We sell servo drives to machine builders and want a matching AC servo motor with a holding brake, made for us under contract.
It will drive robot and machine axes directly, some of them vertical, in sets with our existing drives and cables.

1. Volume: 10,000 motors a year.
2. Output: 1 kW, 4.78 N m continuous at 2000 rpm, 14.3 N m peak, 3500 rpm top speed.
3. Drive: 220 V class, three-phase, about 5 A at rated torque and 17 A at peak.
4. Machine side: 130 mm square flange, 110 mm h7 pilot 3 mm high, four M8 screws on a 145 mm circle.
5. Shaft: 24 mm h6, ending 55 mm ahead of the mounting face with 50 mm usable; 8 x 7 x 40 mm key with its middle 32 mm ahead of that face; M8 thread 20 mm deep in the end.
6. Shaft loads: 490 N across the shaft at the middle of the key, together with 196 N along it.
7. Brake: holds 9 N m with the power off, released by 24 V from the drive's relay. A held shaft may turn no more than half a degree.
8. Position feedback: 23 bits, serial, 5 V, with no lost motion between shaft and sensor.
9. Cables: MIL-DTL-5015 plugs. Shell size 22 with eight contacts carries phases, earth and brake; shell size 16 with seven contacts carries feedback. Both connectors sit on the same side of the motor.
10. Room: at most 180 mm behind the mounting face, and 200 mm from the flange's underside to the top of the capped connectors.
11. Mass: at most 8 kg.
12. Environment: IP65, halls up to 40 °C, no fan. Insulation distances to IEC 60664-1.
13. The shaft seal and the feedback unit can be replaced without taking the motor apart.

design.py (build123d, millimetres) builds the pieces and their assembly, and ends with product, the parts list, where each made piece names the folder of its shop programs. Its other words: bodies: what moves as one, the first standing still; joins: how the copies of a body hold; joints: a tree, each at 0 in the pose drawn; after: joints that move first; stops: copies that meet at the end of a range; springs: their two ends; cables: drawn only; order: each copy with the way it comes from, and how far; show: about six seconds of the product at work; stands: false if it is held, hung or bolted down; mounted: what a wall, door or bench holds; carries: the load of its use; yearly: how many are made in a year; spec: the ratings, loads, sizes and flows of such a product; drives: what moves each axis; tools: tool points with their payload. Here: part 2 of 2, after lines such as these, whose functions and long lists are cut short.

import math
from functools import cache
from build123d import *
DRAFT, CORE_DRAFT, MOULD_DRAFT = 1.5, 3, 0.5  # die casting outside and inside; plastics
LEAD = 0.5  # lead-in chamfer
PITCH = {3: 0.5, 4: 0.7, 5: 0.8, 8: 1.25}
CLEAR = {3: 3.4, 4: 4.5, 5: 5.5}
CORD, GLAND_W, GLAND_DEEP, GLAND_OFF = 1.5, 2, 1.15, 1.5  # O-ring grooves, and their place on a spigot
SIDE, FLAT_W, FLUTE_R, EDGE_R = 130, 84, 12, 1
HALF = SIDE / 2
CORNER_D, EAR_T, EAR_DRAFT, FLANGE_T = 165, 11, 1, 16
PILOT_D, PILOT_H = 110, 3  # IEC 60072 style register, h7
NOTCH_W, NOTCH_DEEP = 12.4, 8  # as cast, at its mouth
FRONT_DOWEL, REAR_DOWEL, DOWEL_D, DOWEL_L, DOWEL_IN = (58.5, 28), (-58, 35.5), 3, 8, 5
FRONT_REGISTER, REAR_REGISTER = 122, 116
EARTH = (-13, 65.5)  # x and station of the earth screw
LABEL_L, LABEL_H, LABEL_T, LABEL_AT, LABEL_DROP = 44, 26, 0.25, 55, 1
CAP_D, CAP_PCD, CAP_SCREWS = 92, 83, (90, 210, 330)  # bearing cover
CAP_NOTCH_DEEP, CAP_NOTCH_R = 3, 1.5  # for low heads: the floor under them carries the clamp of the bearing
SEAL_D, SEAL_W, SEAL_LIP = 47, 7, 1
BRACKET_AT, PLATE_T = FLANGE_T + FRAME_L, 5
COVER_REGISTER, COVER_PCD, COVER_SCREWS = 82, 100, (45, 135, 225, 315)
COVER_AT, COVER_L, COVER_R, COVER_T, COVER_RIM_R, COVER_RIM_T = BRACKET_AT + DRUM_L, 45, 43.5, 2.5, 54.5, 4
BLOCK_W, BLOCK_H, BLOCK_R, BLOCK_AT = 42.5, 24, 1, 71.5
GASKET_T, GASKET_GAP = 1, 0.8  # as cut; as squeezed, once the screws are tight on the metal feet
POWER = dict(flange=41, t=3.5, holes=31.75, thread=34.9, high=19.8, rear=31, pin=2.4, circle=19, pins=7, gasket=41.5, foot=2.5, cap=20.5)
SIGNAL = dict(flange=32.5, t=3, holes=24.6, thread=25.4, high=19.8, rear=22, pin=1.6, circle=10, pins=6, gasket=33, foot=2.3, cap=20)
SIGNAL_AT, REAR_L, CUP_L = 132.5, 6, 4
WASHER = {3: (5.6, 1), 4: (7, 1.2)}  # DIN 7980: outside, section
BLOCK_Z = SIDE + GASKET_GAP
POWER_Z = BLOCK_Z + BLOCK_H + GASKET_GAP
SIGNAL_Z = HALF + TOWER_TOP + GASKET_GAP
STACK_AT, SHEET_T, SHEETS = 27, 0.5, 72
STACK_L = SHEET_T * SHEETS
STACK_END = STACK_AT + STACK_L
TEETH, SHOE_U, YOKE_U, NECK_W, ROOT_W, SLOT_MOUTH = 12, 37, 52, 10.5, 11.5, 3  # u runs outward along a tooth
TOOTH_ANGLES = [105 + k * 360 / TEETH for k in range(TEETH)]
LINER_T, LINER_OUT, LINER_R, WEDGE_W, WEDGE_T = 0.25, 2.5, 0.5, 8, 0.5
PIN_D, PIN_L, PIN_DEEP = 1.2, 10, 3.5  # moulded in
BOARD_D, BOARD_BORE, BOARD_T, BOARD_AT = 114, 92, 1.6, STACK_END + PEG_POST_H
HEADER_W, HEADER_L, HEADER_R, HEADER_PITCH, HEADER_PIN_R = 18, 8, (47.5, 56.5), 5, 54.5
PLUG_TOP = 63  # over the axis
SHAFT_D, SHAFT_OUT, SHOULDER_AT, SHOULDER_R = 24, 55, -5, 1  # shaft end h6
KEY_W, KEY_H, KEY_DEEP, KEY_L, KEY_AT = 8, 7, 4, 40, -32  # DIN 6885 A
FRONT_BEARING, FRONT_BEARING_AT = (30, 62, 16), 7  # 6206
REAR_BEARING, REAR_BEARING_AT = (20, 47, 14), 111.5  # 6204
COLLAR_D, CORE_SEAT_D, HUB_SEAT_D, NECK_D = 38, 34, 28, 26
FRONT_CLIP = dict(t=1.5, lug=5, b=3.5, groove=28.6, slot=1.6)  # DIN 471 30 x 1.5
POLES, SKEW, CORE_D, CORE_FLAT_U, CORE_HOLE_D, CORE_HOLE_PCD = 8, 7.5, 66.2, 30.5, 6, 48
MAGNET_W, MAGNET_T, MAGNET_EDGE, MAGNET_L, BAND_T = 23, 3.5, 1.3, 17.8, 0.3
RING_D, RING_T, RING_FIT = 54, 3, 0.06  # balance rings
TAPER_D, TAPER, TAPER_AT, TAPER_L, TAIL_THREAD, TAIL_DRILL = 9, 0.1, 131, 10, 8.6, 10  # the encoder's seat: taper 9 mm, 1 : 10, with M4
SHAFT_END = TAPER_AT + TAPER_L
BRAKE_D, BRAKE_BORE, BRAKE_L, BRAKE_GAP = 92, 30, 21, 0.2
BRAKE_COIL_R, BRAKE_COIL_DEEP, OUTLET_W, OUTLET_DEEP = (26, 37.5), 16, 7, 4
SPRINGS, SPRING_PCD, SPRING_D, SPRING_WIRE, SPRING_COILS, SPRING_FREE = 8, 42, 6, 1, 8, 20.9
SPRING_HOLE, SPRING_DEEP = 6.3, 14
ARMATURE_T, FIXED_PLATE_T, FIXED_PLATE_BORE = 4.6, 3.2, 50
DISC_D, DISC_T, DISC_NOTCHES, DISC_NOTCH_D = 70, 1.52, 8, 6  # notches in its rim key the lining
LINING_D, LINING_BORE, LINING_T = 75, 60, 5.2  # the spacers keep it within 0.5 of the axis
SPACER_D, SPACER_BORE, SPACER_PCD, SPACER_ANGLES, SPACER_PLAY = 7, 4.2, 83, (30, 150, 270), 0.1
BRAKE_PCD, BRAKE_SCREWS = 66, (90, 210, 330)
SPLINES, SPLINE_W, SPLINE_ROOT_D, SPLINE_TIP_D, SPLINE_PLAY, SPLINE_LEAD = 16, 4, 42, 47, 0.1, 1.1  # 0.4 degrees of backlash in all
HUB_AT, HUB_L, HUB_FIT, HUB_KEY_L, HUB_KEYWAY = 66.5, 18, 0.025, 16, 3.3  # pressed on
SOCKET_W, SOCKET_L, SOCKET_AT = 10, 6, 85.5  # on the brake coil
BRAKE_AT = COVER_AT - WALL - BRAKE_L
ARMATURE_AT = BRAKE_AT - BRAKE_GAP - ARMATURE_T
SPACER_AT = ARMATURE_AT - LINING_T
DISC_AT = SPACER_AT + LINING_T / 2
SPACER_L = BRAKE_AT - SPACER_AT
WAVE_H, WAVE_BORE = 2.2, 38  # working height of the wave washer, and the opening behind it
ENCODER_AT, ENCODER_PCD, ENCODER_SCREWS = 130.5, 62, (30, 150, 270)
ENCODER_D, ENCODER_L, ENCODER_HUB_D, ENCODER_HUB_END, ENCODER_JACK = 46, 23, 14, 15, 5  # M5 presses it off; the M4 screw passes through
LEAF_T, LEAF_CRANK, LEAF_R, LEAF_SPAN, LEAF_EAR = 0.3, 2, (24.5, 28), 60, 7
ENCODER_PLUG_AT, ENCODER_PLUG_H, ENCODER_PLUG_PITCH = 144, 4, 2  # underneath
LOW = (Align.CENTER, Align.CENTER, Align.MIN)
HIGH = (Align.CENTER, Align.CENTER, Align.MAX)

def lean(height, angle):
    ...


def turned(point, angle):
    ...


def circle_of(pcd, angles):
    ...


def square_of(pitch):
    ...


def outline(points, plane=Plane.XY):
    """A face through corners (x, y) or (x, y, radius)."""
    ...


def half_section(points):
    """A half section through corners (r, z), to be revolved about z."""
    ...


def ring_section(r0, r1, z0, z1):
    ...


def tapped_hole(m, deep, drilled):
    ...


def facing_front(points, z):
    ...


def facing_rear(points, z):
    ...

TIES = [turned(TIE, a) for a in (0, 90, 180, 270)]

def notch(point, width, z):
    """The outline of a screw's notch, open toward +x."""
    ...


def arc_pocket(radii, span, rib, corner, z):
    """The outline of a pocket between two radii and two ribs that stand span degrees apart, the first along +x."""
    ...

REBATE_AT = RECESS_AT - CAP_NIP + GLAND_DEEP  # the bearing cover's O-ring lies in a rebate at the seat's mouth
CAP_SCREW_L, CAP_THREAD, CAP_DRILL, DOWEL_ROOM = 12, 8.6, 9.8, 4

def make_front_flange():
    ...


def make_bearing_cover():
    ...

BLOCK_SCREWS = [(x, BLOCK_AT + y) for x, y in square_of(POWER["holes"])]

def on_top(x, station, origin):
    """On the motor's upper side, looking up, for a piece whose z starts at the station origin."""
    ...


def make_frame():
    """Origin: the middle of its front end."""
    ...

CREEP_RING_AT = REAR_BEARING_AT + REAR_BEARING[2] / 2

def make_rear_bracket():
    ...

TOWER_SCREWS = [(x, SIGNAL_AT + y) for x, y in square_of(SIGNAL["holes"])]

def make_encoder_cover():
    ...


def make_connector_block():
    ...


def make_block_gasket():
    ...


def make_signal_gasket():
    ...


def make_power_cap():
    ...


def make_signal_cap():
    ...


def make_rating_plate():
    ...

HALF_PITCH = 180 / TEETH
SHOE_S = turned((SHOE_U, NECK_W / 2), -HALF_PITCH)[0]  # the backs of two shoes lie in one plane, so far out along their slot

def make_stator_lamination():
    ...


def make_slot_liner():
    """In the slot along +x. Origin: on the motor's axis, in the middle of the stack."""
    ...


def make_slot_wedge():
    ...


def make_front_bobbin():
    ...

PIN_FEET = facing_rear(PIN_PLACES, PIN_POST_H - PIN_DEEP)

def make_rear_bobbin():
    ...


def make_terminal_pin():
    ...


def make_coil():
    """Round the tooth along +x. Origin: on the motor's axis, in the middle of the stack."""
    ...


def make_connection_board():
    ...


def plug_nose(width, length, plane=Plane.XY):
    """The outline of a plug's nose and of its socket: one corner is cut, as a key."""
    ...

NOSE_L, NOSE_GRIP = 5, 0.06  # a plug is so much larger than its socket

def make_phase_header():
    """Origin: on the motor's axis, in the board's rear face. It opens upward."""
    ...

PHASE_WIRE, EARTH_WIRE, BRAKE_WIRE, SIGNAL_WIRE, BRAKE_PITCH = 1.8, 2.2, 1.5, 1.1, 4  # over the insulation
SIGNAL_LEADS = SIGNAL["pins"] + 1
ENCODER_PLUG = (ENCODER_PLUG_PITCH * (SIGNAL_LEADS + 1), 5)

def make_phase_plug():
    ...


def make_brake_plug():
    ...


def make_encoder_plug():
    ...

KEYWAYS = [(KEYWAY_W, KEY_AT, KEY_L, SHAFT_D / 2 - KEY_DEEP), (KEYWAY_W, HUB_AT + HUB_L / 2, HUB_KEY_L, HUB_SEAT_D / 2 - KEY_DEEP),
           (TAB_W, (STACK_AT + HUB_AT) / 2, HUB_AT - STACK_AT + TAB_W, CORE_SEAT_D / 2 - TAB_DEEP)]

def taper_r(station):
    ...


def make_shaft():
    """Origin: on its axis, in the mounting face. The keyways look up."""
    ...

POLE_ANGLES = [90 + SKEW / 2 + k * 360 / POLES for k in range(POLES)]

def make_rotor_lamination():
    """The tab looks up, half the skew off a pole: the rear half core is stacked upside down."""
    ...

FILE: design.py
def make_magnet():
    """A loaf, thin at its edges against cogging. Origin: the middle of its flat side; the crown looks to +x."""
    with BuildPart() as magnet:
        with BuildSketch():
            with BuildLine():
                Polyline((MAGNET_EDGE, MAGNET_W / 2), (0, MAGNET_W / 2), (0, -MAGNET_W / 2), (MAGNET_EDGE, -MAGNET_W / 2))
                ThreePointArc((MAGNET_EDGE, -MAGNET_W / 2), (MAGNET_T, 0), (MAGNET_EDGE, MAGNET_W / 2))
            make_face()
        extrude(amount=MAGNET_L / 2, both=True)
    return magnet.part


def tube(outside, bore, length, lead=0):
    with BuildPart() as piece:
        Cylinder(outside / 2, length, align=LOW)
        Hole(bore / 2)
        if lead:
            chamfer(piece.edges().filter_by(GeomType.CIRCLE), lead)
    return piece.part


def make_magnet_band():
    return tube(2 * (CORE_FLAT_U + MAGNET_T + BAND_T), 2 * (CORE_FLAT_U + MAGNET_T), STACK_L)


def make_balance_ring():
    return tube(RING_D, CORE_SEAT_D - RING_FIT, RING_T, 0.3)


# ================================================================ brake
SPRING_PLACES = circle_of(SPRING_PCD, [(k + 0.5) * 360 / SPRINGS for k in range(SPRINGS)])
SPACERS = circle_of(SPACER_PCD, SPACER_ANGLES)
SPACER_THREAD, SPACER_DRILL = 8, 10


def make_brake_body():
    """Origin: the middle of its pole face."""
    with BuildPart() as body:
        add(tube(BRAKE_D, BRAKE_BORE, BRAKE_L, LEAD))
        revolve(ring_section(*BRAKE_COIL_R, 0, BRAKE_COIL_DEEP), Axis.Z, mode=Mode.SUBTRACT)
        with Locations((0, sum(BRAKE_COIL_R) / 2, 0)):  # outlet for the coil's leads
            Box(OUTLET_W, BRAKE_D / 2, OUTLET_DEEP, align=(Align.CENTER, Align.MIN, Align.MIN), mode=Mode.SUBTRACT)
        with Locations(*SPRING_PLACES):
            Cylinder(SPRING_HOLE / 2, SPRING_DEEP, align=LOW, mode=Mode.SUBTRACT)
        with Locations(*facing_front(SPACERS, 0)):
            add(tapped_hole(4, SPACER_THREAD, SPACER_DRILL), mode=Mode.SUBTRACT)
        with Locations(*circle_of(BRAKE_PCD, BRAKE_SCREWS)):
            Hole(2)
    return body.part


def make_brake_coil():
    """Potted, with an arm that carries its socket to below the window. Origin: as the brake body."""
    socket = SOCKET_AT - BRAKE_AT
    with BuildPart() as coil:
        revolve(ring_section(BRAKE_COIL_R[0] + 0.1, BRAKE_COIL_R[1] - 0.1, 0.5, BRAKE_COIL_DEEP), Axis.Z)
        arm = [(BRAKE_COIL_R[1] - 2, 0.5), (HEADER_R[0], 0.5), (HEADER_R[0], socket), (HEADER_R[0] + 2.5, socket),
               (HEADER_R[0] + 2.5, OUTLET_DEEP - 0.3), (BRAKE_COIL_R[1] - 2, OUTLET_DEEP - 0.3)]
        extrude(outline(arm, Plane.YZ), OUTLET_W / 2 - 0.3, both=True)
        with Locations((0, HEADER_R[0], socket)):
            Box(SOCKET_W, HEADER_R[1] - HEADER_R[0], SOCKET_L, align=(Align.CENTER, Align.MIN, Align.CENTER))
        extrude(plug_nose(SOCKET_W - 2, SOCKET_L - 2, Plane(on_top(0, socket, 0)(HEADER_R[1]))), -NOSE_L, mode=Mode.SUBTRACT)
    return coil.part


def notched_plate(notch_w):
    with BuildPart() as plate:
        with BuildSketch():
            Circle(BRAKE_D / 2)
            Circle(BRAKE_BORE / 2, mode=Mode.SUBTRACT)
            for angle in SPACER_ANGLES:
                add(notch((SPACER_PCD / 2, 0), notch_w, 0).rotate(Axis.Z, angle), mode=Mode.SUBTRACT)
        extrude(amount=ARMATURE_T)
    return plate.part


def make_armature():
    """It slides on the spacers, which take its torque."""
    return notched_plate(SPACER_D + SPACER_PLAY)


def make_fixed_plate():
    with BuildPart() as plate:
        add(tube(BRAKE_D, FIXED_PLATE_BORE, FIXED_PLATE_T))
        with Locations(*SPACERS):
            Hole(CLEAR[4] / 2)
    return plate.part


def splines(play):
    with BuildSketch() as face:
        Circle(SPLINE_ROOT_D / 2 + 2 * play)
        with PolarLocations(SPLINE_TIP_D / 2, SPLINES):
            Rectangle(SPLINE_TIP_D / 4, SPLINE_W + play)
        Circle(SPLINE_TIP_D / 2 + 2 * play, mode=Mode.INTERSECT)
    return face.sketch


def disc_outline():
    with BuildSketch() as face:
        Circle(DISC_D / 2)
        with PolarLocations(DISC_D / 2, DISC_NOTCHES, 180 / DISC_NOTCHES):
            Circle(DISC_NOTCH_D / 2, mode=Mode.SUBTRACT)
        fillet(face.vertices(), 1)
    return face.sketch


def make_brake_disc():
    """Origin: its middle."""
    with BuildPart() as disc:
        extrude(disc_outline(), DISC_T / 2, both=True)
        extrude(splines(SPLINE_PLAY), DISC_T, both=True, mode=Mode.SUBTRACT)
    return disc.part


def friction_ring(t):
    """Moulded round the disc's rim and through its notches. Origin: as the disc."""
    draft = lean(t / 2, CORE_DRAFT)
    with BuildPart() as ring:
        revolve(half_section([(LINING_BORE / 2, 0), (LINING_BORE / 2 + draft, -t / 2), (LINING_D / 2 - draft, -t / 2), (LINING_D / 2, 0),
                              (LINING_D / 2 - draft, t / 2), (LINING_BORE / 2 + draft, t / 2)]), Axis.Z)
        extrude(disc_outline(), DISC_T / 2, both=True, mode=Mode.SUBTRACT)
    return ring.part


def make_brake_lining():
    return friction_ring(LINING_T)


def hub_outside():
    with BuildPart() as hub:
        extrude(splines(0), HUB_L)
        chamfer(hub.edges().group_by(Axis.Z)[-1], SPLINE_LEAD)  # the splines' ends slope on both flanks and at the tip, to find the disc
    return hub.part


def make_brake_hub():
    with BuildPart() as hub:
        add(hub_outside())
        Hole(HUB_SEAT_D / 2)
        Box(KEY_W, HUB_SEAT_D / 2 + HUB_KEYWAY, HUB_L, align=(Align.CENTER, Align.MIN, Align.MIN), mode=Mode.SUBTRACT)  # JS9
    return hub.part


def make_brake_spacer():
    return tube(SPACER_D, SPACER_BORE, SPACER_L, 0.2)


def make_brake_spring():
    return tube(SPRING_D, SPRING_D - 2 * SPRING_WIRE, SPRING_DEEP + BRAKE_GAP)


# ================================================================ bought pieces
def make_socket_screw(m, length):
    """ISO 4762"""
    head, key = {3: (5.5, 2.5), 4: (7, 3), 5: (8.5, 4)}[m]
    with BuildPart() as screw:
        revolve(half_section([(0, -length), (0.38 * m, -length), (m / 2, 0.12 * m - length), (m / 2, 0), (head / 2, 0), (head / 2, 0.9 * m),
                              (0.45 * head, m), (0, m)]), Axis.Z)
        with BuildSketch(Plane.XY.offset(m)):
            RegularPolygon(key / 2, 6, major_radius=False)
        extrude(amount=-0.55 * m, mode=Mode.SUBTRACT)
    return screw.part


def make_low_screw(length):
    """DIN 7984 M4"""
    with BuildPart() as screw:
        revolve(half_section([(0, -length), (1.55, -length), (2, 0.5 - length), (2, 0), (3.5, 0), (3.5, 2.5), (3.2, 2.8), (0, 2.8)]), Axis.Z)
        with BuildSketch(Plane.XY.offset(2.8)):
            RegularPolygon(1.25, 6, major_radius=False)
        extrude(amount=-2.3, mode=Mode.SUBTRACT)
    return screw.part


def make_button_screw(length):
    """ISO 7380 M4"""
    with BuildPart() as screw:
        revolve(half_section([(0, -length), (1.55, -length), (2, 0.5 - length), (2, 0), (3.8, 0), (3.8, 0.3), (3.1, 1.4, 3), (1.55, 2.2), (0, 2.2)]),
                Axis.Z)
        with BuildSketch(Plane.XY.offset(2.2)):
            RegularPolygon(1.25, 6, major_radius=False)
        extrude(amount=-1.3, mode=Mode.SUBTRACT)
    return screw.part


def make_lock_washer(m):
    """DIN 7980, pressed flat"""
    d, s = WASHER[m]
    with BuildPart() as washer:
        add(tube(d, d - 2 * s, s))
        with Locations(Location((d / 2, 0, s / 2), (30, 0, 0))):
            Box(d / 2, 0.2, 4 * s, mode=Mode.SUBTRACT)
    return washer.part


def make_dowel():
    with BuildPart() as pin:
        Cylinder(DOWEL_D / 2, DOWEL_L, align=LOW)
        chamfer(pin.edges().filter_by(GeomType.CIRCLE), 0.3)
    return pin.part


def make_key(length):
    with BuildPart() as key:
        with BuildSketch():
            SlotOverall(length, KEY_W)
        extrude(amount=KEY_H)
        chamfer(key.edges().group_by(Axis.Z)[0] + key.edges().group_by(Axis.Z)[-1], 0.3)
    return key.part


def make_circlip(clip):
    inner, gap, wide, hole = clip["groove"] / 2, 4.2, 4, 2
    across = (gap + wide) / 2
    with BuildPart() as ring:
        with BuildSketch() as flat:
            with Locations((0, 0.2 * clip["b"])):
                Circle(inner + 0.8 * clip["b"])
            with Locations((-across, -0.6 * inner), (across, -0.6 * inner)):
                Rectangle(wide, inner + clip["lug"], align=(Align.CENTER, Align.MAX))
            Circle(inner + clip["lug"], mode=Mode.INTERSECT)
            Circle(inner, mode=Mode.SUBTRACT)
            Rectangle(gap, inner + 2 * clip["lug"], align=(Align.CENTER, Align.MAX), mode=Mode.SUBTRACT)
            fillet(flat.vertices(), 0.15 * clip["b"])
            down = math.sqrt((inner + clip["lug"] - hole) ** 2 - across**2)
            with Locations((-across, -down), (across, -down)):
                Circle(hole / 2, mode=Mode.SUBTRACT)
        extrude(amount=clip["t"])
    return ring.part


def make_inner_ring(bore, outside, width):
    return tube(bore + 0.32 * (outside - bore), bore, width)


def make_outer_ring(bore, outside, width):
    """With its balls, cage and seals."""
    r0, r1 = (bore + 0.32 * (outside - bore)) / 2 + 0.2, outside / 2
    with BuildPart() as ring:
        revolve(half_section([(r0, 0), (r1 - 0.3, 0), (r1, 0.3), (r1, width - 0.3), (r1 - 0.3, width), (r0, width)]), Axis.Z)
    return ring.part


def make_wave_washer():
    wave, t = (WAVE_H - 0.6) / 2, 0.6
    rims = [Edge.make_spline([(*turned((d / 2, 0), a), wave + wave * math.cos(math.radians(3 * a))) for a in range(0, 360, 10)], periodic=True)
            for d in (39.2, 46.6)]
    with BuildPart() as washer:
        extrude(Face.make_surface_from_curves(*rims), amount=t, dir=(0, 0, 1))
    return washer.part


def make_shaft_seal():
    """Origin: its air side, which has a shallow ring groove."""
    r, h, w = FRONT_BEARING[0] / 2, (SEAL_D - FRONT_BEARING[0]) / 2, SEAL_W
    case = [(0.46, 0), (0.5, 0.08), (0.74, 0.08), (0.78, 0), (0.93, 0), (1, 0.1), (1, 0.9), (0.93, 1), (0.76, 1), (0.72, 0.95), (0.72, 0.28)]
    lip = [(0.3, 0.28), (0.25, 0.42), (0.3, 0.56), (0.3, 0.76), (0.36, 0.8), (0.36, 0.88), (0.3, 0.95), (0.23, 0.95), (0, 0.72), (0.205, 0.28),
           (0.22, 0)]
    with BuildPart() as seal:
        with BuildSketch(Plane.XZ):
            Polygon(*[(r + a * h, b * w) for a, b in case], *[(r + a * w, b * w) for a, b in lip], align=None)
            with Locations((r + 0.34 * w, 0.66 * w)):
                Circle(0.07 * w)  # garter spring
            Polygon(*[(r + a * w, b * w) for a, b in [(0.25, 0.02), (0.25, 0.2), (0, 0.1), (0, 0.04)]], align=None)  # dust lip
        revolve(axis=Axis.Z)
    return seal.part


def ring_bore(register):
    """The stock size next under the groove's floor."""
    return math.floor(register - 2 * GLAND_DEEP)


def make_o_ring(bore):
    with BuildPart() as ring:
        Torus((bore + CORD) / 2, CORD / 2)
    return ring.part


def contacts(shell):
    return [(0, 0), *circle_of(shell["circle"], [k * 360 / shell["pins"] - 90 for k in range(shell["pins"])])]


def make_receptacle(shell):
    """Origin: the middle of its flange's underside. Pins inside the threaded barrel, solder cups below."""
    top, bore, floor = shell["t"] + shell["high"], shell["thread"] / 2 - 2.2, shell["t"] + 2
    with BuildPart() as receptacle:
        with BuildSketch():
            RectangleRounded(shell["flange"], shell["flange"], 3.5)
            with Locations(*square_of(shell["holes"])):
                Circle(1.6, mode=Mode.SUBTRACT)
        extrude(amount=shell["t"])
        revolve(half_section([(0, -REAR_L), (shell["rear"] / 2, -REAR_L), (shell["rear"] / 2, 0), (shell["thread"] / 2, 0),
                              (shell["thread"] / 2, top - 0.8), (shell["thread"] / 2 - 0.8, top), (bore, top), (bore, floor), (0, floor)]), Axis.Z)
        with Locations((0, -bore, floor)):  # the key
            Box(2, 2.4, top - floor - 2, align=LOW)
        with Locations(*facing_rear(contacts(shell), floor)):
            Cylinder(shell["pin"] / 2, 12, align=LOW)
        with Locations(*facing_rear(contacts(shell), -REAR_L)):
            Cylinder(shell["pin"] / 2 + 0.4, CUP_L, align=HIGH)
    return receptacle.part


LUG_T, LUG_REACH, LUG_TUBE = 1.6, 14, 4.2  # ring terminal for M4


def make_earth_lug():
    with BuildPart() as lug:
        with BuildSketch():
            Circle(4)
            with Locations((2, 0)):
                Rectangle(4.2, 8)
            Circle(2.15, mode=Mode.SUBTRACT)
        extrude(amount=LUG_T)
        for x, width, high, corner in ((4, 8, LUG_T, 0.3), (LUG_REACH / 2, LUG_TUBE, LUG_TUBE, LUG_TUBE / 2 - 0.02)):
            with BuildSketch(Plane.YZ.offset(x)):
                with Locations((0, high / 2)):
                    RectangleRounded(width, high, corner)
        loft()
        with Locations(Location((LUG_REACH, 0, LUG_TUBE / 2), (0, 90, 0))):
            Cylinder(LUG_TUBE / 2, LUG_REACH / 2, align=HIGH)
            Hole(1.3, LUG_REACH / 2)
    return lug.part


def under_encoder(origin):
    """The mouth of the encoder's socket, looking down, with its poles in a row along the axis."""
    return Plane((0, -ENCODER_D / 2 - NOSE_L, ENCODER_PLUG_AT - origin), x_dir=(0, 0, 1), z_dir=(0, -1, 0)).location


def make_encoder_housing():
    """With its leaf spring: three curved arms, cranked down to their ears. Origin: on the axis, in the plane of the bracket's bosses."""
    r, hub, (inner, outer) = ENCODER_D / 2, ENCODER_HUB_D / 2 + 0.03, LEAF_R
    with BuildPart() as arm:
        with BuildSketch(Plane.XY.offset(LEAF_CRANK)):
            add(arc_pocket((inner, outer), LEAF_SPAN, 0, 0.5, 0))
            with Locations((inner, 0)):
                Rectangle(outer - inner, LEAF_EAR, align=(Align.MIN, Align.CENTER))
            with PolarLocations(r - 1, 1, LEAF_SPAN - 5):
                Rectangle(inner - r + 2, outer - inner, align=(Align.MIN, Align.CENTER))
        extrude(amount=LEAF_T)
        with Locations((outer - LEAF_T, 0, 0)):
            Box(LEAF_T, LEAF_EAR, LEAF_CRANK + LEAF_T, align=(Align.MIN, Align.CENTER, Align.MIN))
            Box(LEAF_EAR, LEAF_EAR, LEAF_T, align=(Align.MIN, Align.CENTER, Align.MIN))
        with Locations((ENCODER_PCD / 2, 0)):
            Hole(CLEAR[3] / 2)
    with BuildPart() as housing:
        revolve(half_section([(hub, LEAF_CRANK), (r, LEAF_CRANK), (r, ENCODER_L, 2), (4.5, ENCODER_L), (4.5, ENCODER_HUB_END + 0.1),
                              (hub, ENCODER_HUB_END + 0.1)]), Axis.Z)
        with PolarLocations(0, len(ENCODER_SCREWS), ENCODER_SCREWS[0]):
            add(arm.part)
        with Locations(under_encoder(ENCODER_AT)):
            Box(*ENCODER_PLUG, 2 * NOSE_L, align=HIGH)
        extrude(plug_nose(ENCODER_PLUG[0] - 2, ENCODER_PLUG[1] - 2, Plane(under_encoder(ENCODER_AT))), -NOSE_L, mode=Mode.SUBTRACT)
    return housing.part


def make_encoder_shaft():
    """Hollow; a screw through its floor draws it onto the taper, and the floor's own thread presses it off. Origin: as its housing."""
    mouth, floor, r = TAPER_AT - ENCODER_AT, SHAFT_END + 1 - ENCODER_AT, ENCODER_HUB_D / 2
    with BuildPart() as shaft:
        revolve(half_section([(TAPER_D / 2 + LEAD, mouth), (r, mouth), (r, ENCODER_HUB_END), (ENCODER_JACK / 2, ENCODER_HUB_END), (ENCODER_JACK / 2, floor),
                              (taper_r(SHAFT_END + 1), floor), (taper_r(TAPER_AT + LEAD), mouth + LEAD)]), Axis.Z)
    return shaft.part


# ================================================================ assembly
MOTOR = Plane((0, 0, HALF), x_dir=(-1, 0, 0), z_dir=(0, 1, 0)).location
FLIP = Location((0, 0, 0), (180, 0, 0))


def at(station, angle=0, point=(0, 0)):
    """On the motor's axis or beside it, with z toward the rear."""
    return MOTOR * Location((*point, station), (0, 0, angle))


def above(station, height):
    """Over the motor's axis, with z up."""
    return MOTOR * on_top(0, station, 0)(height)


if __name__ == "__main__":
    stator_sheet, rotor_sheet, magnet, coil = make_stator_lamination(), make_rotor_lamination(), make_magnet(), make_coil()
    liner, wedge, terminal_pin, spacer, spring = make_slot_liner(), make_slot_wedge(), make_terminal_pin(), make_brake_spacer(), make_brake_spring()
    in_slots, on_flaps = [at(STACK_AT + STACK_L / 2, a + HALF_PITCH) for a in TOOTH_ANGLES], Plane.YZ.offset(SHOE_S + LINER_T).location
    balance_ring, block_gasket, dowel, washer = make_balance_ring(), make_block_gasket(), make_dowel(), make_lock_washer(3)
    m5x20, m5x16, m4x10, m4x8 = [make_socket_screw(*size) for size in ((5, 20), (5, 16), (4, 10), (4, 8))]
    m3x35, m3x10, m3x6 = [make_socket_screw(3, length) for length in (35, 10, 6)]
    m4x20, low_screw = make_button_screw(20), make_low_screw(CAP_SCREW_L)
    power_top, signal_top, squeeze, ring_mid = POWER_Z + POWER["t"], SIGNAL_Z + SIGNAL["t"], (GASKET_T + GASKET_GAP) / 2, GLAND_OFF + GLAND_W / 2
    over = Location((0, 0, SHEET_T), (0, 180, 0))
    assembly = Compound(children=[
        at(0) * make_front_flange(),  # Front flange-1
        at(-PILOT_H) * make_bearing_cover(),  # Bearing cover-1
        at(FLANGE_T) * make_frame(),  # Frame-1
        at(BRACKET_AT) * make_rear_bracket(),  # Rear bracket-1
        at(COVER_AT) * make_encoder_cover(),  # Encoder cover-1
        Location((0, BLOCK_AT, SIDE)) * make_connector_block(),  # Connector block-1
        *[Location((0, BLOCK_AT, z - squeeze)) * block_gasket for z in (BLOCK_Z, POWER_Z)],  # Block gasket
        Location((0, SIGNAL_AT, SIGNAL_Z - squeeze)) * make_signal_gasket(),  # Signal gasket-1
        Location((0, BLOCK_AT, POWER_Z)) * make_receptacle(POWER),  # Power receptacle-1
        Location((0, SIGNAL_AT, SIGNAL_Z)) * make_receptacle(SIGNAL),  # Signal receptacle-1
        Location((0, BLOCK_AT, power_top + POWER["cap"])) * make_power_cap(),  # Power cap-1
        Location((0, SIGNAL_AT, signal_top + SIGNAL["cap"])) * make_signal_cap(),  # Signal cap-1
        Plane((-HALF, LABEL_AT, HALF - LABEL_DROP), x_dir=(0, -1, 0), z_dir=(-1, 0, 0)).location * make_rating_plate(),  # Rating plate-1
        *[at(STACK_AT + k * SHEET_T, TOOTH_ANGLES[0]) * stator_sheet for k in range(SHEETS)],  # Stator lamination
        at(STACK_AT, TOOTH_ANGLES[0]) * FLIP * make_front_bobbin(),  # Front bobbin-1
        at(STACK_END, TOOTH_ANGLES[0]) * make_rear_bobbin(),  # Rear bobbin-1
        *[slot * liner for slot in in_slots],  # Slot liner
        *[slot * on_flaps * wedge for slot in in_slots],  # Slot wedge
        *[at(STACK_END, TOOTH_ANGLES[0]) * foot * terminal_pin for foot in PIN_FEET],  # Terminal pin
        *[at(STACK_AT + STACK_L / 2, a) * coil for a in TOOTH_ANGLES],  # Coil
        at(BOARD_AT) * make_connection_board(),  # Connection board-1
        at(BOARD_AT + BOARD_T) * make_phase_header(),  # Phase header-1
        above(BOARD_AT + BOARD_T + HEADER_L / 2, HEADER_R[1]) * make_phase_plug(),  # Phase plug-1
        at(0) * make_shaft(),  # Shaft-1
        above(KEY_AT, KEYWAYS[0][3]) * Location((0, 0, 0), (0, 0, 90)) * make_key(KEY_L),  # Output key-1
        above(KEYWAYS[1][1], KEYWAYS[1][3]) * Location((0, 0, 0), (0, 0, 90)) * make_key(HUB_KEY_L),  # Hub key-1
        *[at(STACK_AT + k * SHEET_T) * (over if k >= SHEETS / 2 else Location()) * rotor_sheet for k in range(SHEETS)],  # Rotor lamination
        *[at(STACK_AT + STACK_L * (1 + 2 * row) / 4, a - row * SKEW) * Location((CORE_FLAT_U, 0, 0)) * magnet for row in (0, 1) for a in POLE_ANGLES],  # Magnet
        at(STACK_AT) * make_magnet_band(),  # Magnet band-1
        *[at(station) * balance_ring for station in (STACK_AT - RING_T, STACK_END)],  # Balance ring
        at(FRONT_BEARING_AT) * make_inner_ring(*FRONT_BEARING),  # Front bearing inner ring-1
        at(FRONT_BEARING_AT) * make_outer_ring(*FRONT_BEARING),  # Front bearing outer ring-1
        at(REAR_BEARING_AT) * make_inner_ring(*REAR_BEARING),  # Rear bearing inner ring-1
        at(REAR_BEARING_AT) * make_outer_ring(*REAR_BEARING),  # Rear bearing outer ring-1
        at(REAR_BEARING_AT + REAR_BEARING[2]) * make_wave_washer(),  # Wave washer-1
        at(FRONT_BEARING_AT - FRONT_CLIP["t"]) * make_circlip(FRONT_CLIP),  # Bearing circlip-1
        at(SEAL_LIP - PILOT_H) * make_shaft_seal(),  # Shaft seal-1
        at(HUB_AT) * make_brake_hub(),  # Brake hub-1
        at(DISC_AT) * make_brake_disc(),  # Brake disc-1
        at(DISC_AT) * make_brake_lining(),  # Brake lining-1
        at(BRAKE_AT) * make_brake_body(),  # Brake body-1
        at(BRAKE_AT) * make_brake_coil(),  # Brake coil-1
        above(SOCKET_AT, HEADER_R[1]) * make_brake_plug(),  # Brake plug-1
        at(ARMATURE_AT) * make_armature(),  # Armature-1
        at(SPACER_AT - FIXED_PLATE_T) * make_fixed_plate(),  # Fixed plate-1
        *[at(SPACER_AT, 0, p) * spacer for p in SPACERS],  # Brake spacer
        *[at(BRAKE_AT - BRAKE_GAP, 0, p) * spring for p in SPRING_PLACES],  # Brake spring
        at(ENCODER_AT) * make_encoder_housing(),  # Encoder housing-1
        at(ENCODER_AT) * make_encoder_shaft(),  # Encoder shaft-1
        MOTOR * under_encoder(0) * make_encoder_plug(),  # Encoder plug-1
        at(REBATE_AT - GLAND_DEEP / 2) * make_o_ring(FRONT_BEARING[1]),  # Bearing cover O ring-1
        at(CREEP_RING_AT) * make_o_ring(REAR_BEARING[1]),  # Rear bearing O ring-1
        at(FLANGE_T + ring_mid) * make_o_ring(ring_bore(FRONT_REGISTER)),  # Flange O ring-1
        at(BRACKET_AT - ring_mid) * make_o_ring(ring_bore(REAR_REGISTER)),  # Bracket O ring-1
        at(COVER_AT + ring_mid) * make_o_ring(ring_bore(COVER_REGISTER)),  # Encoder cover O ring-1
        *[at(station, 0, p) * dowel for station, p in ((FLANGE_T + DOWEL_IN - DOWEL_L, FRONT_DOWEL), (BRACKET_AT - DOWEL_IN, REAR_DOWEL))],  # Dowel
        *[at(NOTCH_DEEP, 0, p) * FLIP * m5x20 for p in TIES],  # Flange screw
        *[at(BRACKET_AT + PLATE_T, 0, p) * m5x16 for p in TIES],  # Bracket screw
        *[at(CAP_NOTCH_DEEP - PILOT_H, 0, p) * FLIP * low_screw for p in circle_of(CAP_PCD, CAP_SCREWS)],  # Bearing cover screw
        *[at(SPACER_AT - FIXED_PLATE_T, 0, p) * FLIP * m4x20 for p in SPACERS],  # Plate screw
        *[at(COVER_AT, 0, p) * m4x8 for p in circle_of(BRAKE_PCD, BRAKE_SCREWS)],  # Brake screw
        *[at(ENCODER_AT + LEAF_T, 0, p) * m3x6 for p in circle_of(ENCODER_PCD, ENCODER_SCREWS)],  # Encoder screw
        at(ENCODER_AT + ENCODER_HUB_END) * make_socket_screw(4, 12),  # Taper screw-1
        *[at(COVER_AT + COVER_RIM_T, 0, p) * m4x10 for p in circle_of(COVER_PCD, COVER_SCREWS)],  # Cover screw
        *[Location((*p, power_top + WASHER[3][1])) * m3x35 for p in BLOCK_SCREWS],  # Block screw
        *[Location((*p, signal_top + WASHER[3][1])) * m3x10 for p in TOWER_SCREWS],  # Signal screw
        *[Location((*p, z)) * washer for places, z in ((BLOCK_SCREWS, power_top), (TOWER_SCREWS, signal_top)) for p in places],  # Lock washer M3
        Location((*EARTH, SIDE + LUG_T)) * make_lock_washer(4),  # Lock washer M4-1
        Location((*EARTH, SIDE)) * make_earth_lug(),  # Earth lug-1
        Location((*EARTH, SIDE + LUG_T + WASHER[4][1])) * m4x10,  # Earth screw-1
    ])


# ================================================================ product
def copies(name, count, first=1):
    return [f"{name}-{k}" for k in range(first, first + count)]


def made(name, material, finish, **more):
    return {name: {"folder": name.lower().replace(" ", "_"), "material": material, "finish": finish, **more}}


def bought(name, what, material=None, finish=None, grams=None, **more):
    given = {"material": material, "finish": finish, "grams": grams}
    return {name: {"bought": what, **{k: v for k, v in given.items() if v}, **more}}


def spot(station, point=(0, 0)):
    return [-point[0], station, HALF + point[1]]


FRONT, REAR, UP, DOWN, LEFT, RIGHT = [0, -1, 0], [0, 1, 0], [0, 0, 1], [0, 0, -1], [-1, 0, 0], [1, 0, 0]


def put(names, way=None, travel=None, **more):
    return {"put": [names] if isinstance(names, str) else names, **({"from": way, "travel": travel} if way else {}), **more}


# Both receptacles are soldered to their leads and plugs on the bench. The power leads, 45 to 60 mm long, are plugged in with the block laid
# on its side beside the window
POWER_CUPS = [[x, BLOCK_AT + y, POWER_Z - REAR_L - CUP_L] for x, y in contacts(POWER)]
SIGNAL_CUPS = [[x, SIGNAL_AT + y, SIGNAL_Z - REAR_L - CUP_L] for x, y in contacts(SIGNAL)]
SIGNAL_LOOP_R, SIGNAL_BEND_R, SIGNAL_FAN = 37, 5, 1.6
LOOP_R, LOOP_LOW, LOOP_WIDE = 6, SIDE + 5.5, 14
# places in the block and headings, for the brake's two leads
BRAKE_WAYS = [[((12, 7.5, 7.5), [0.3, -5, 1]), ((15.5, -5, 3), FRONT), ((7.5, -8.5, 9), [-1, 2.2, 2.5])],
              [((-5.5, 11.5, 10), [-1, -4.2, 2.7]), ((-16.2, -3, 8), FRONT), ((-8.5, -7.5, 11.5), [1, 1, 1.2])]]


def lead(d, finish, *points):
    return {"d": d, "finish": finish, "through": [["housing", point, way] for point, way in points]}


def phase_lead(colour, x, cup, side, ahead, rise):
    """Forward, round a rising U-turn that begins so far ahead of the block's middle and so high over the frame, and back under its solder cup."""
    y, turn, low, high = BOARD_AT + BOARD_T + HEADER_L / 2, BLOCK_AT - ahead, SIDE + rise, cup[2] - LOOP_R
    return lead(PHASE_WIRE, colour, ([x, y, HALF + PLUG_TOP], UP), ([cup[0] - 2 * side * LOOP_R, turn, low], FRONT),
                ([cup[0] - side * LOOP_R, turn - LOOP_R, (low + high) / 2], [side, 0, 0.3]), ([cup[0], turn, high], REAR),
                ([cup[0], cup[1] - LOOP_R, high], REAR), (cup, UP))


def brake_lead(side, cup, way):
    """Out to the block's side wall, forward along it, and back in to its solder cup."""
    return lead(BRAKE_WIRE, "yellow plastic", ([side * BRAKE_PITCH / 2, SOCKET_AT, HALF + PLUG_TOP], UP),
                *[([x, BLOCK_AT + y, SIDE + z], heading) for (x, y, z), heading in way], (cup, UP))


def earth_lead(cup):
    """Round behind the phases: the longest lead, and the last to part."""
    z, behind = SIDE + LUG_TUBE / 2, BLOCK_AT + 10
    return lead(EARTH_WIRE, "green plastic", ([EARTH[0] + LUG_REACH, EARTH[1], z], RIGHT), ([LOOP_WIDE / 2, EARTH[1], z], RIGHT),
                ([LOOP_WIDE + 1, (EARTH[1] + behind) / 2, z], REAR), ([LOOP_WIDE / 2, behind, z], LEFT), ([0, behind, z], LEFT),
                ([cup[0] + 1, cup[1] + 3, LOOP_LOW + 2], [-0.4, -0.7, 1]), (cup, UP))


def signal_lead(row, cup):
    """Down from the plug, half way round the encoder and forward, and up the tower to its solder cup."""
    start, end = ENCODER_PLUG_AT + row * ENCODER_PLUG_PITCH, SIGNAL_AT + row * SIGNAL_FAN
    loop = [(spot(start + (end - start) * k / 3, turned((SIGNAL_LOOP_R, 0), a)), [math.sin(math.radians(a)), 0, math.cos(math.radians(a))])
            for k, a in enumerate((-80, -35, 10, 55))]
    return lead(SIGNAL_WIRE, "blue plastic", (spot(start, (0, -ENCODER_D / 2 - NOSE_L - ENCODER_PLUG_H)), DOWN), *loop,
                ([cup[0] - SIGNAL_BEND_R, end, HALF + SIGNAL_LOOP_R], RIGHT), ([*cup[:2], HALF + SIGNAL_LOOP_R + SIGNAL_BEND_R], UP), (cup, UP))


STATOR_SHEETS, ROTOR_SHEETS, MAGNETS = copies("Stator lamination", SHEETS), copies("Rotor lamination", SHEETS), copies("Magnet", 2 * POLES)
LINERS, WEDGES, COILS, PINS = copies("Slot liner", TEETH), copies("Slot wedge", TEETH), copies("Coil", TEETH), copies("Terminal pin", 2 * TEETH)
BRAKE_SPRINGS = copies("Brake spring", SPRINGS)
BLACK, ENCODER = "black paint", "optical encoder, 23 bit, serial, 5 V 0.1 A, with its own bearings, hollow taper shaft 9 mm 1:10 with M5 jacking thread, and steel leaf mount"

product = {
    "name": "AC servo motor with brake, 130 mm frame, 1 kW",
    "yearly": 10000,
    "pieces": {
        **made("Front flange", "aluminium A380", "aluminium"),  # the look of its turned face; what stays as cast is painted black
        **made("Bearing cover", "aluminium A380", "cast aluminium"),
        **made("Frame", "aluminium 6063-T6", BLACK),
        **made("Rear bracket", "aluminium A380", BLACK),
        **made("Encoder cover", "aluminium A380", BLACK),
        **made("Connector block", "aluminium 6063-T6", BLACK),
        **made("Block gasket", "rubber NBR", "black rubber"),
        **made("Signal gasket", "rubber NBR", "black rubber"),
        **made("Power cap", "LDPE", "#d0141e plastic", flexible=True),
        **made("Signal cap", "LDPE", "#d0141e plastic", flexible=True),

        **made("Rating plate", "PET", "white plastic"),
        **made("Stator lamination", "electrical steel M400-50A", "grey steel"),
        **made("Front bobbin", "PBT-GF30 V0", "#e6dab4 plastic"),
        **made("Rear bobbin", "PBT-GF30 V0", "#e6dab4 plastic", set=True),
        **made("Slot liner", "PET", "#f0e8d0 plastic"),  # liner and wedge are a class F laminate of aramid paper and PET film
        **made("Slot wedge", "PET", "#f0e8d0 plastic"),
        **made("Connection board", "FR4", "green"),
        **made("Shaft", "steel C45", "bright steel"),
        **made("Rotor lamination", "electrical steel M400-50A", "grey steel"),
        **made("Balance ring", "brass C360", "brass"),
        **made("Brake body", "mild steel S235", "zinc steel"),
        **made("Armature", "mild steel S235", "nickel"),
        **made("Fixed plate", "mild steel S235", "nickel"),
        **made("Brake disc", "steel DC01", "grey steel"),
        **made("Brake lining", "bakelite", "#5a4428 plastic"),  # a phenolic friction compound with a static friction of 0.35 at least
        **made("Brake hub", "sintered steel", "grey steel"),
        **made("Brake spacer", "free-cutting steel 11SMnPb30", "blackened steel"),
        **made("Brake spring", "spring steel", "bright steel"),
        **bought("Coil", "enamelled copper winding wire 0.85 mm, class F, coil of 55 turns", "copper", "copper", 33),  # only the wire is bought
        **bought("Terminal pin", f"terminal pin {PIN_D} x {PIN_L}, tinned brass", "brass C260", "tin", 0.1),
        **bought("Magnet", "NdFeB magnet N42SH, loaf 23 x 17.8 x 3.5", "NdFeB", "nickel", 8.5),
        **bought("Magnet band", "glass banding tape 0.3 mm, epoxy", "glass fibre tape", "#e8e2c0 plastic", 4, flexible=True),  # hard once cured
        **bought("Brake coil", "potted solenoid coil 24 V 18 W with 2-pole socket", "copper in epoxy", "#a8502a plastic", 200),
        **bought("Encoder housing", ENCODER, "aluminium and plastic", "dark grey plastic", 70),
        **bought("Encoder shaft", ENCODER, "stainless steel 303", "bright steel", 11),
        **bought("Power receptacle", "MIL-DTL-5015 box receptacle MS3102E22-23P, sealed, 8 pins, 500 V 23 A", "aluminium", BLACK, 55),
        **bought("Signal receptacle", "box receptacle with MIL-DTL-5015 shell 16, sealed, 7 pins, 200 V 13 A", "aluminium", BLACK, 25),
        **bought("Phase header", "keyed board header, 3 poles, 5 mm pitch, 500 V 20 A", "PA6-GF30 V0", "white plastic", 3),
        **bought("Phase plug", "keyed latching plug, 3 poles, 5 mm pitch, 500 V 20 A", "PA6-GF30 V0", "white plastic", 3),
        **bought("Brake plug", "keyed latching plug, 2 poles, 250 V 3 A", "PA6-GF30 V0", "white plastic", 1),
        **bought("Encoder plug", "keyed latching plug, 7 poles, 2 mm pitch, 50 V 2 A", "PA6-GF30 V0", "white plastic", 1),
        **bought("Earth lug", "bare ring terminal 2.5 mm2, M4", "copper, tinned", "tin", 1.2),
        **bought("Front bearing inner ring", "sealed ball bearing 6206-2RS C3, 30 x 62 x 16", "bearing steel 100Cr6", "bright steel", 60),
        **bought("Front bearing outer ring", "sealed ball bearing 6206-2RS C3, 30 x 62 x 16", "bearing steel 100Cr6", "bright steel", 140),
        **bought("Rear bearing inner ring", "BEARING 6204"),  # 6204-2RS, sealed
        **bought("Rear bearing outer ring", "BEARING 6204"),
        **bought("Wave washer", "wave spring washer for bearing 6204, 46.6 x 39.2 x 0.6, 90 N", "spring steel", "bright steel", 2.3, flexible=True),
        **bought("Shaft seal", "rotary shaft seal 30 x 47 x 7, type AS, nbr", "rubber", "black rubber", 15.8),
        **bought("Bearing circlip", "shaft circlip DIN 471 30 x 1.5, groove 28.6 x 1.6", "spring steel", "blackened spring steel", 3.2),
        **bought("Output key", "parallel key DIN6885 A 8 x 7 x 40, steel C45", "steel C45", "bright steel", 16.8),
        **bought("Hub key", "parallel key DIN6885 A 8 x 7 x 16, steel C45", "steel C45", "bright steel", 6.3),
        **bought("Bearing cover O ring", f"ORING {FRONT_BEARING[1]}x{CORD}"),
        **bought("Rear bearing O ring", f"ORING {REAR_BEARING[1]}x{CORD}"),
        **bought("Flange O ring", f"ORING {ring_bore(FRONT_REGISTER)}x{CORD}"),
        **bought("Bracket O ring", f"ORING {ring_bore(REAR_REGISTER)}x{CORD}"),
        **bought("Encoder cover O ring", f"ORING {ring_bore(COVER_REGISTER)}x{CORD}"),
        **bought("Dowel", f"ISO2338 {DOWEL_D}x{DOWEL_L}"),
        # The lock washers come captive on their screws, and all other screws with a thread-locking patch
        **bought("Lock washer M3", "spring lock washer M3, DIN 7980, square section, 3.1 x 5.6 x 1", "spring steel", "blackened steel", 0.1),
        **bought("Lock washer M4", "spring lock washer M4, DIN 7980, square section, 4.1 x 7 x 1.2", "spring steel", "blackened steel", 0.2),
        **bought("Bearing cover screw", f"low-head socket cap screw DIN 7984 M4x{CAP_SCREW_L}, steel 08.8", "steel", "blackened steel", 1.7,
                 threads=[{"male": True, "d": 4, "pitch": PITCH[4], "from": [0, 0, 0], "to": [0, 0, -CAP_SCREW_L]}]),
        **{name: {"bought": what, "finish": "blackened steel"} for name, what in {
            "Flange screw": "ISO4762 M5x20", "Bracket screw": "ISO4762 M5x16", "Plate screw": "ISO7380 M4x20",
            "Brake screw": "ISO4762 M4x8", "Encoder screw": "ISO4762 M3x6", "Cover screw": "ISO4762 M4x10", "Block screw": "ISO4762 M3x35",
            "Signal screw": "ISO4762 M3x10", "Earth screw": "ISO4762 M4x10", "Taper screw": "ISO4762 M4x12"}.items()},
    },
    "bodies": {
        "housing": ["Frame-1"],
        # The brake disc with its lining floats along the hub's splines
        "rotor": ["Shaft-1", "Output key-1", "Hub key-1", *ROTOR_SHEETS, *MAGNETS, "Magnet band-1", *copies("Balance ring", 2),
                  "Front bearing inner ring-1", "Rear bearing inner ring-1", "Bearing circlip-1", "Brake hub-1", "Brake disc-1", "Brake lining-1",
                  "Encoder shaft-1", "Taper screw-1"],
        "armature": ["Armature-1"],
    },
    "joins": [
        *[[a, b, "glue"] for stack in (STATOR_SHEETS, ROTOR_SHEETS) for a, b in zip(stack, stack[1:])],  # bonding varnish
        *[[sheet, "Frame-1", "press"] for sheet in STATOR_SHEETS],  # the frame is shrunk on
        # impregnating varnish
        ["Front bobbin-1", STATOR_SHEETS[0], "glue"], ["Rear bobbin-1", STATOR_SHEETS[-1], "glue"],
        *[[liner, sheet, "glue"] for liner in LINERS for sheet in (STATOR_SHEETS[0], STATOR_SHEETS[-1])],
        *[[wedge, liner, "glue"] for wedge, liner in zip(WEDGES, LINERS)],
        *[[coil, ring, "glue"] for ring in ("Front bobbin-1", "Rear bobbin-1") for coil in COILS],
        *[["Rear bobbin-1", pin, "overmould"] for pin in PINS],
        *[[COILS[k // 2], pin, "solder"] for k, pin in enumerate(PINS)],
        ["Rear bobbin-1", "Connection board-1", "stake"],
        *[[part, "Connection board-1", "solder"] for part in (*PINS, "Phase header-1")],
        *[[magnet, ROTOR_SHEETS[k // POLES * SHEETS // 2 + n], "glue"] for k, magnet in enumerate(MAGNETS)
          for n in (1, SHEETS // 4, SHEETS // 2 - 2)],  # each magnet is glued to all the sheets under it
        *[["Magnet band-1", magnet, "tie"] for magnet in MAGNETS],  # wound on and cured
        *[[sheet, "Shaft-1", "glue"] for sheet in ROTOR_SHEETS],  # retaining compound; the tabs carry the torque
        *[[part, "Shaft-1", "press"] for part in (*copies("Balance ring", 2), "Front bearing inner ring-1", "Rear bearing inner ring-1",
                                                  "Output key-1", "Hub key-1", "Brake hub-1")],
        ["Bearing circlip-1", "Shaft-1", "snap"], ["Front bearing outer ring-1", "Front flange-1", "press"],
        ["Brake lining-1", "Brake disc-1", "overmould"],
        *[[dowel, "Frame-1", "press"] for dowel in copies("Dowel", 2)],
        ["Brake coil-1", "Brake body-1", "glue"], ["Shaft seal-1", "Bearing cover-1", "press"], ["Rating plate-1", "Frame-1", "glue"],
        # The plugs latch in their sockets
        ["Phase plug-1", "Phase header-1", "press"], ["Brake plug-1", "Brake coil-1", "press"], ["Encoder plug-1", "Encoder housing-1", "press"],
        ["Power cap-1", "Power receptacle-1", "press"], ["Signal cap-1", "Signal receptacle-1", "press"],
    ],
    "joints": [
        {"name": "shaft", "type": "hinge", "on": "housing", "moves": "rotor", "at": spot(FRONT_BEARING_AT + FRONT_BEARING[2] / 2), "axis": FRONT,
         "after": {"brake": BRAKE_GAP}},
        # The brake coil draws the armature back against the springs; it is switched, not steered, and is not listed as a drive
        {"name": "brake", "type": "slide", "on": "housing", "moves": "armature", "at": spot(ARMATURE_AT), "axis": REAR, "range": [0, BRAKE_GAP]},
    ],
    "stops": [{"joint": "brake", "at": 0, "between": ["Armature-1", "Brake lining-1"]},
              {"joint": "brake", "at": BRAKE_GAP, "between": ["Armature-1", "Brake body-1"]}],
    "springs": [{"copy": name, "from": ["armature", spot(BRAKE_AT - BRAKE_GAP, p)], "to": ["housing", spot(BRAKE_AT + SPRING_DEEP, p)]}
                for name, p in zip(BRAKE_SPRINGS, SPRING_PLACES)],
    "drives": [{"joint": "shaft", "by": ["Coil-1", "Magnet-1"], "rated": 4.78, "peak": 14.3, "speed": 21000, "brake": True}],
    "tools": [{"on": "Shaft-1", "at": spot(KEY_AT), "payload_kg": 50}],  # the rating is 490 N across the shaft end
    # Supply, all from the drive in its cabinet, which has the mains fuses, the overload watch and the safe-torque-off stop:
    #   three phases of 220 V class, 5 A at rated torque, 17 A peak: power receptacle, three leads of 1 mm2, plug, header, board, coils in star
    #   earth: power receptacle, one lead of 1.5 mm2, lug and a screw of its own on the frame
    #   24 V 0.75 A from the drive's brake relay: power receptacle, two leads of 0.5 mm2, brake plug, brake coil
    #   5 V 0.1 A, 0 V, data pair, battery pair and screen from the drive's encoder input: signal receptacle, seven leads, encoder plug
    "cables": [
        phase_lead("red plastic", HEADER_PITCH, POWER_CUPS[5], -1, 10, 5.5),
        phase_lead("white plastic", 0, POWER_CUPS[3], 1, 8, 6),
        phase_lead("black plastic", -HEADER_PITCH, POWER_CUPS[4], 1, 1, 7),
        earth_lead(POWER_CUPS[6]), brake_lead(1, POWER_CUPS[2], BRAKE_WAYS[0]), brake_lead(-1, POWER_CUPS[7], BRAKE_WAYS[1]),
        *[signal_lead(k - SIGNAL_LEADS // 2, SIGNAL_CUPS[cup]) for k, cup in enumerate((1, 2, 6, 0, 5, 3, 4))],
    ],
    "order": [
        # The motor is built up on its shaft, which stands on its output end on an anvil: no press goes through a bearing's balls
        put("Shaft-1"), put("Balance ring-1", REAR, 120), *[put(sheet, REAR, 116) for sheet in ROTOR_SHEETS], put("Balance ring-2", REAR, 80),
        put(MAGNETS[:POLES], FRONT, 20), put(MAGNETS[POLES:], REAR, 20), put("Magnet band-1", in_place="wound"),
        put("Hub key-1", UP, 10), put("Brake hub-1", REAR, 76),
        {"group": "flange", "steps": [put("Front flange-1"), put(["Front bearing inner ring-1", "Front bearing outer ring-1"], FRONT, 28),
                                      put("Flange O ring-1", REAR, 10)]},
        # The shaft is turned over onto the shoulder of its rear seat, and a sleeve presses on the inner ring
        put("@flange", FRONT, 82), put("Bearing circlip-1", FRONT, 64),
        {"group": "bearing cover", "steps": [put("Bearing cover-1"), put("Shaft seal-1", REAR, 10), put("Bearing cover O ring-1", REAR, 5)]},
        put("@bearing cover", FRONT, 64), put(copies("Bearing cover screw", 3), FRONT, 18),
        {"group": "wound frame", "steps": [
            put("Frame-1"), put("Dowel-1", FRONT, 10), put("Dowel-2", REAR, 10),
            {"group": "stator", "steps": [
                put(STATOR_SHEETS[0]), *[put(sheet, REAR, 2) for sheet in STATOR_SHEETS[1:]],
                {"group": "terminal ring", "steps": [put("Rear bobbin-1"), put(PINS, REAR, 6)]},  # moulded round the pins
                put("Front bobbin-1", FRONT, 6), put("@terminal ring", REAR, 6), put(LINERS, FRONT, 50), put(COILS, in_place="wound"),
                put(WEDGES, FRONT, 50), put("Connection board-1", REAR, 6), put("Phase header-1", REAR, 5)]},
            # A mandrel that is keyed in a slot's mouth sets the stator into the hot frame, against its shoulder; the window allows 2 degrees each way
            put("@stator", FRONT, 70)]},
        # Guide posts hold the frame against the magnets' pull as it goes over the rotor
        put("@wound frame", REAR, 130), put(copies("Flange screw", 4), FRONT, 30),
        {"group": "brake", "steps": [
            put("Brake body-1"), put("Brake coil-1", FRONT, 18), put(BRAKE_SPRINGS, FRONT, 16), put("Armature-1", FRONT, 14),
            put(copies("Brake spacer", 3), FRONT, 14),
            {"group": "lined disc", "steps": [put("Brake disc-1"), put("Brake lining-1", FRONT, 6)]},  # moulded round the disc
            put("@lined disc", FRONT, 10), put("Fixed plate-1", FRONT, 5), put(copies("Plate screw", 3), FRONT, 22)]},
        # Released by a 24 V lead in its socket, the brake slides onto the hub by hand. Only then is the bearing pressed on, by its inner ring,
        # with the output end on the anvil and the flange hanging free
        put("@brake", REAR, 70), put(["Rear bearing inner ring-1", "Rear bearing outer ring-1"], REAR, 32),
        {"group": "rear end", "steps": [
            put("Rear bracket-1"), put("Wave washer-1", FRONT, 40), put("Rear bearing O ring-1", FRONT, 32), put("Bracket O ring-1", FRONT, 18),
            put("Encoder cover O ring-1", REAR, 16)]},
        # The bracket slides over bearing and brake with no press; the shaft turns the brake until its threads lie behind the holes
        put("@rear end", REAR, 56), put(copies("Bracket screw", 4), REAR, 20), put(copies("Brake screw", 3), REAR, 36),
        put(["Encoder housing-1", "Encoder shaft-1"], REAR, 12), put("Taper screw-1", REAR, 22), put(copies("Encoder screw", 3), REAR, 32),
        {"group": "encoder cover", "steps": [
            put("Encoder cover-1"), put("Signal gasket-1", UP, 5), put("Signal receptacle-1", UP, 14), put(copies("Lock washer M3", 4, 5), UP, 24),
            put(copies("Signal screw", 4), UP, 32)]},
        put("Encoder plug-1", DOWN, 16), put("@encoder cover", REAR, 42), put(copies("Cover screw", 4), REAR, 14),
        {"group": "block", "steps": [
            put("Connector block-1"), put("Block gasket-1", DOWN, 5), put("Block gasket-2", UP, 5), put("Power receptacle-1", UP, 14)]},
        put(["Phase plug-1", "Brake plug-1"], UP, 16), put("Earth lug-1", UP, 5), put("Lock washer M4-1", UP, 5), put("Earth screw-1", UP, 12),
        put("@block", UP, 12), put(copies("Lock washer M3", 4), UP, 24), put(copies("Block screw", 4), UP, 58),
        put("Output key-1", UP, 10), put("Rating plate-1", LEFT, 5), put(["Power cap-1", "Signal cap-1"], UP, 18),
    ],
    "show": [
        {"move": {"brake": BRAKE_GAP}, "seconds": 0.4},
        {"move": {"shaft": 1080}, "seconds": 2.4}, {"move": {"shaft": 990}, "seconds": 0.6}, {"move": {"shaft": 900}, "seconds": 0.6},
        {"move": {"shaft": 0}, "seconds": 1.8},
        {"move": {"brake": 0}, "seconds": 0.4},
    ],
    "stands": False,
    "mounted": ["Front flange-1"],
    "carries": [{"on": ["Shaft-1"], "newtons": 490}],
    "spec": {
        "size": [130, 215, 181], "grams": 7000, "volts": 220, "watts": 1000, "ip": 65,
        "mates": [["Front flange-1", "PCD 145"], ["Shaft-1", "M8"]],
        "loads": [{"joint": "shaft", "newton_metres": 14.3}, {"on": "Shaft-1", "newtons": 490, "way": DOWN, "at": spot(KEY_AT)},
                  {"on": "Shaft-1", "newtons": 196, "way": REAR, "at": spot(-SHAFT_OUT)}],
    },
}
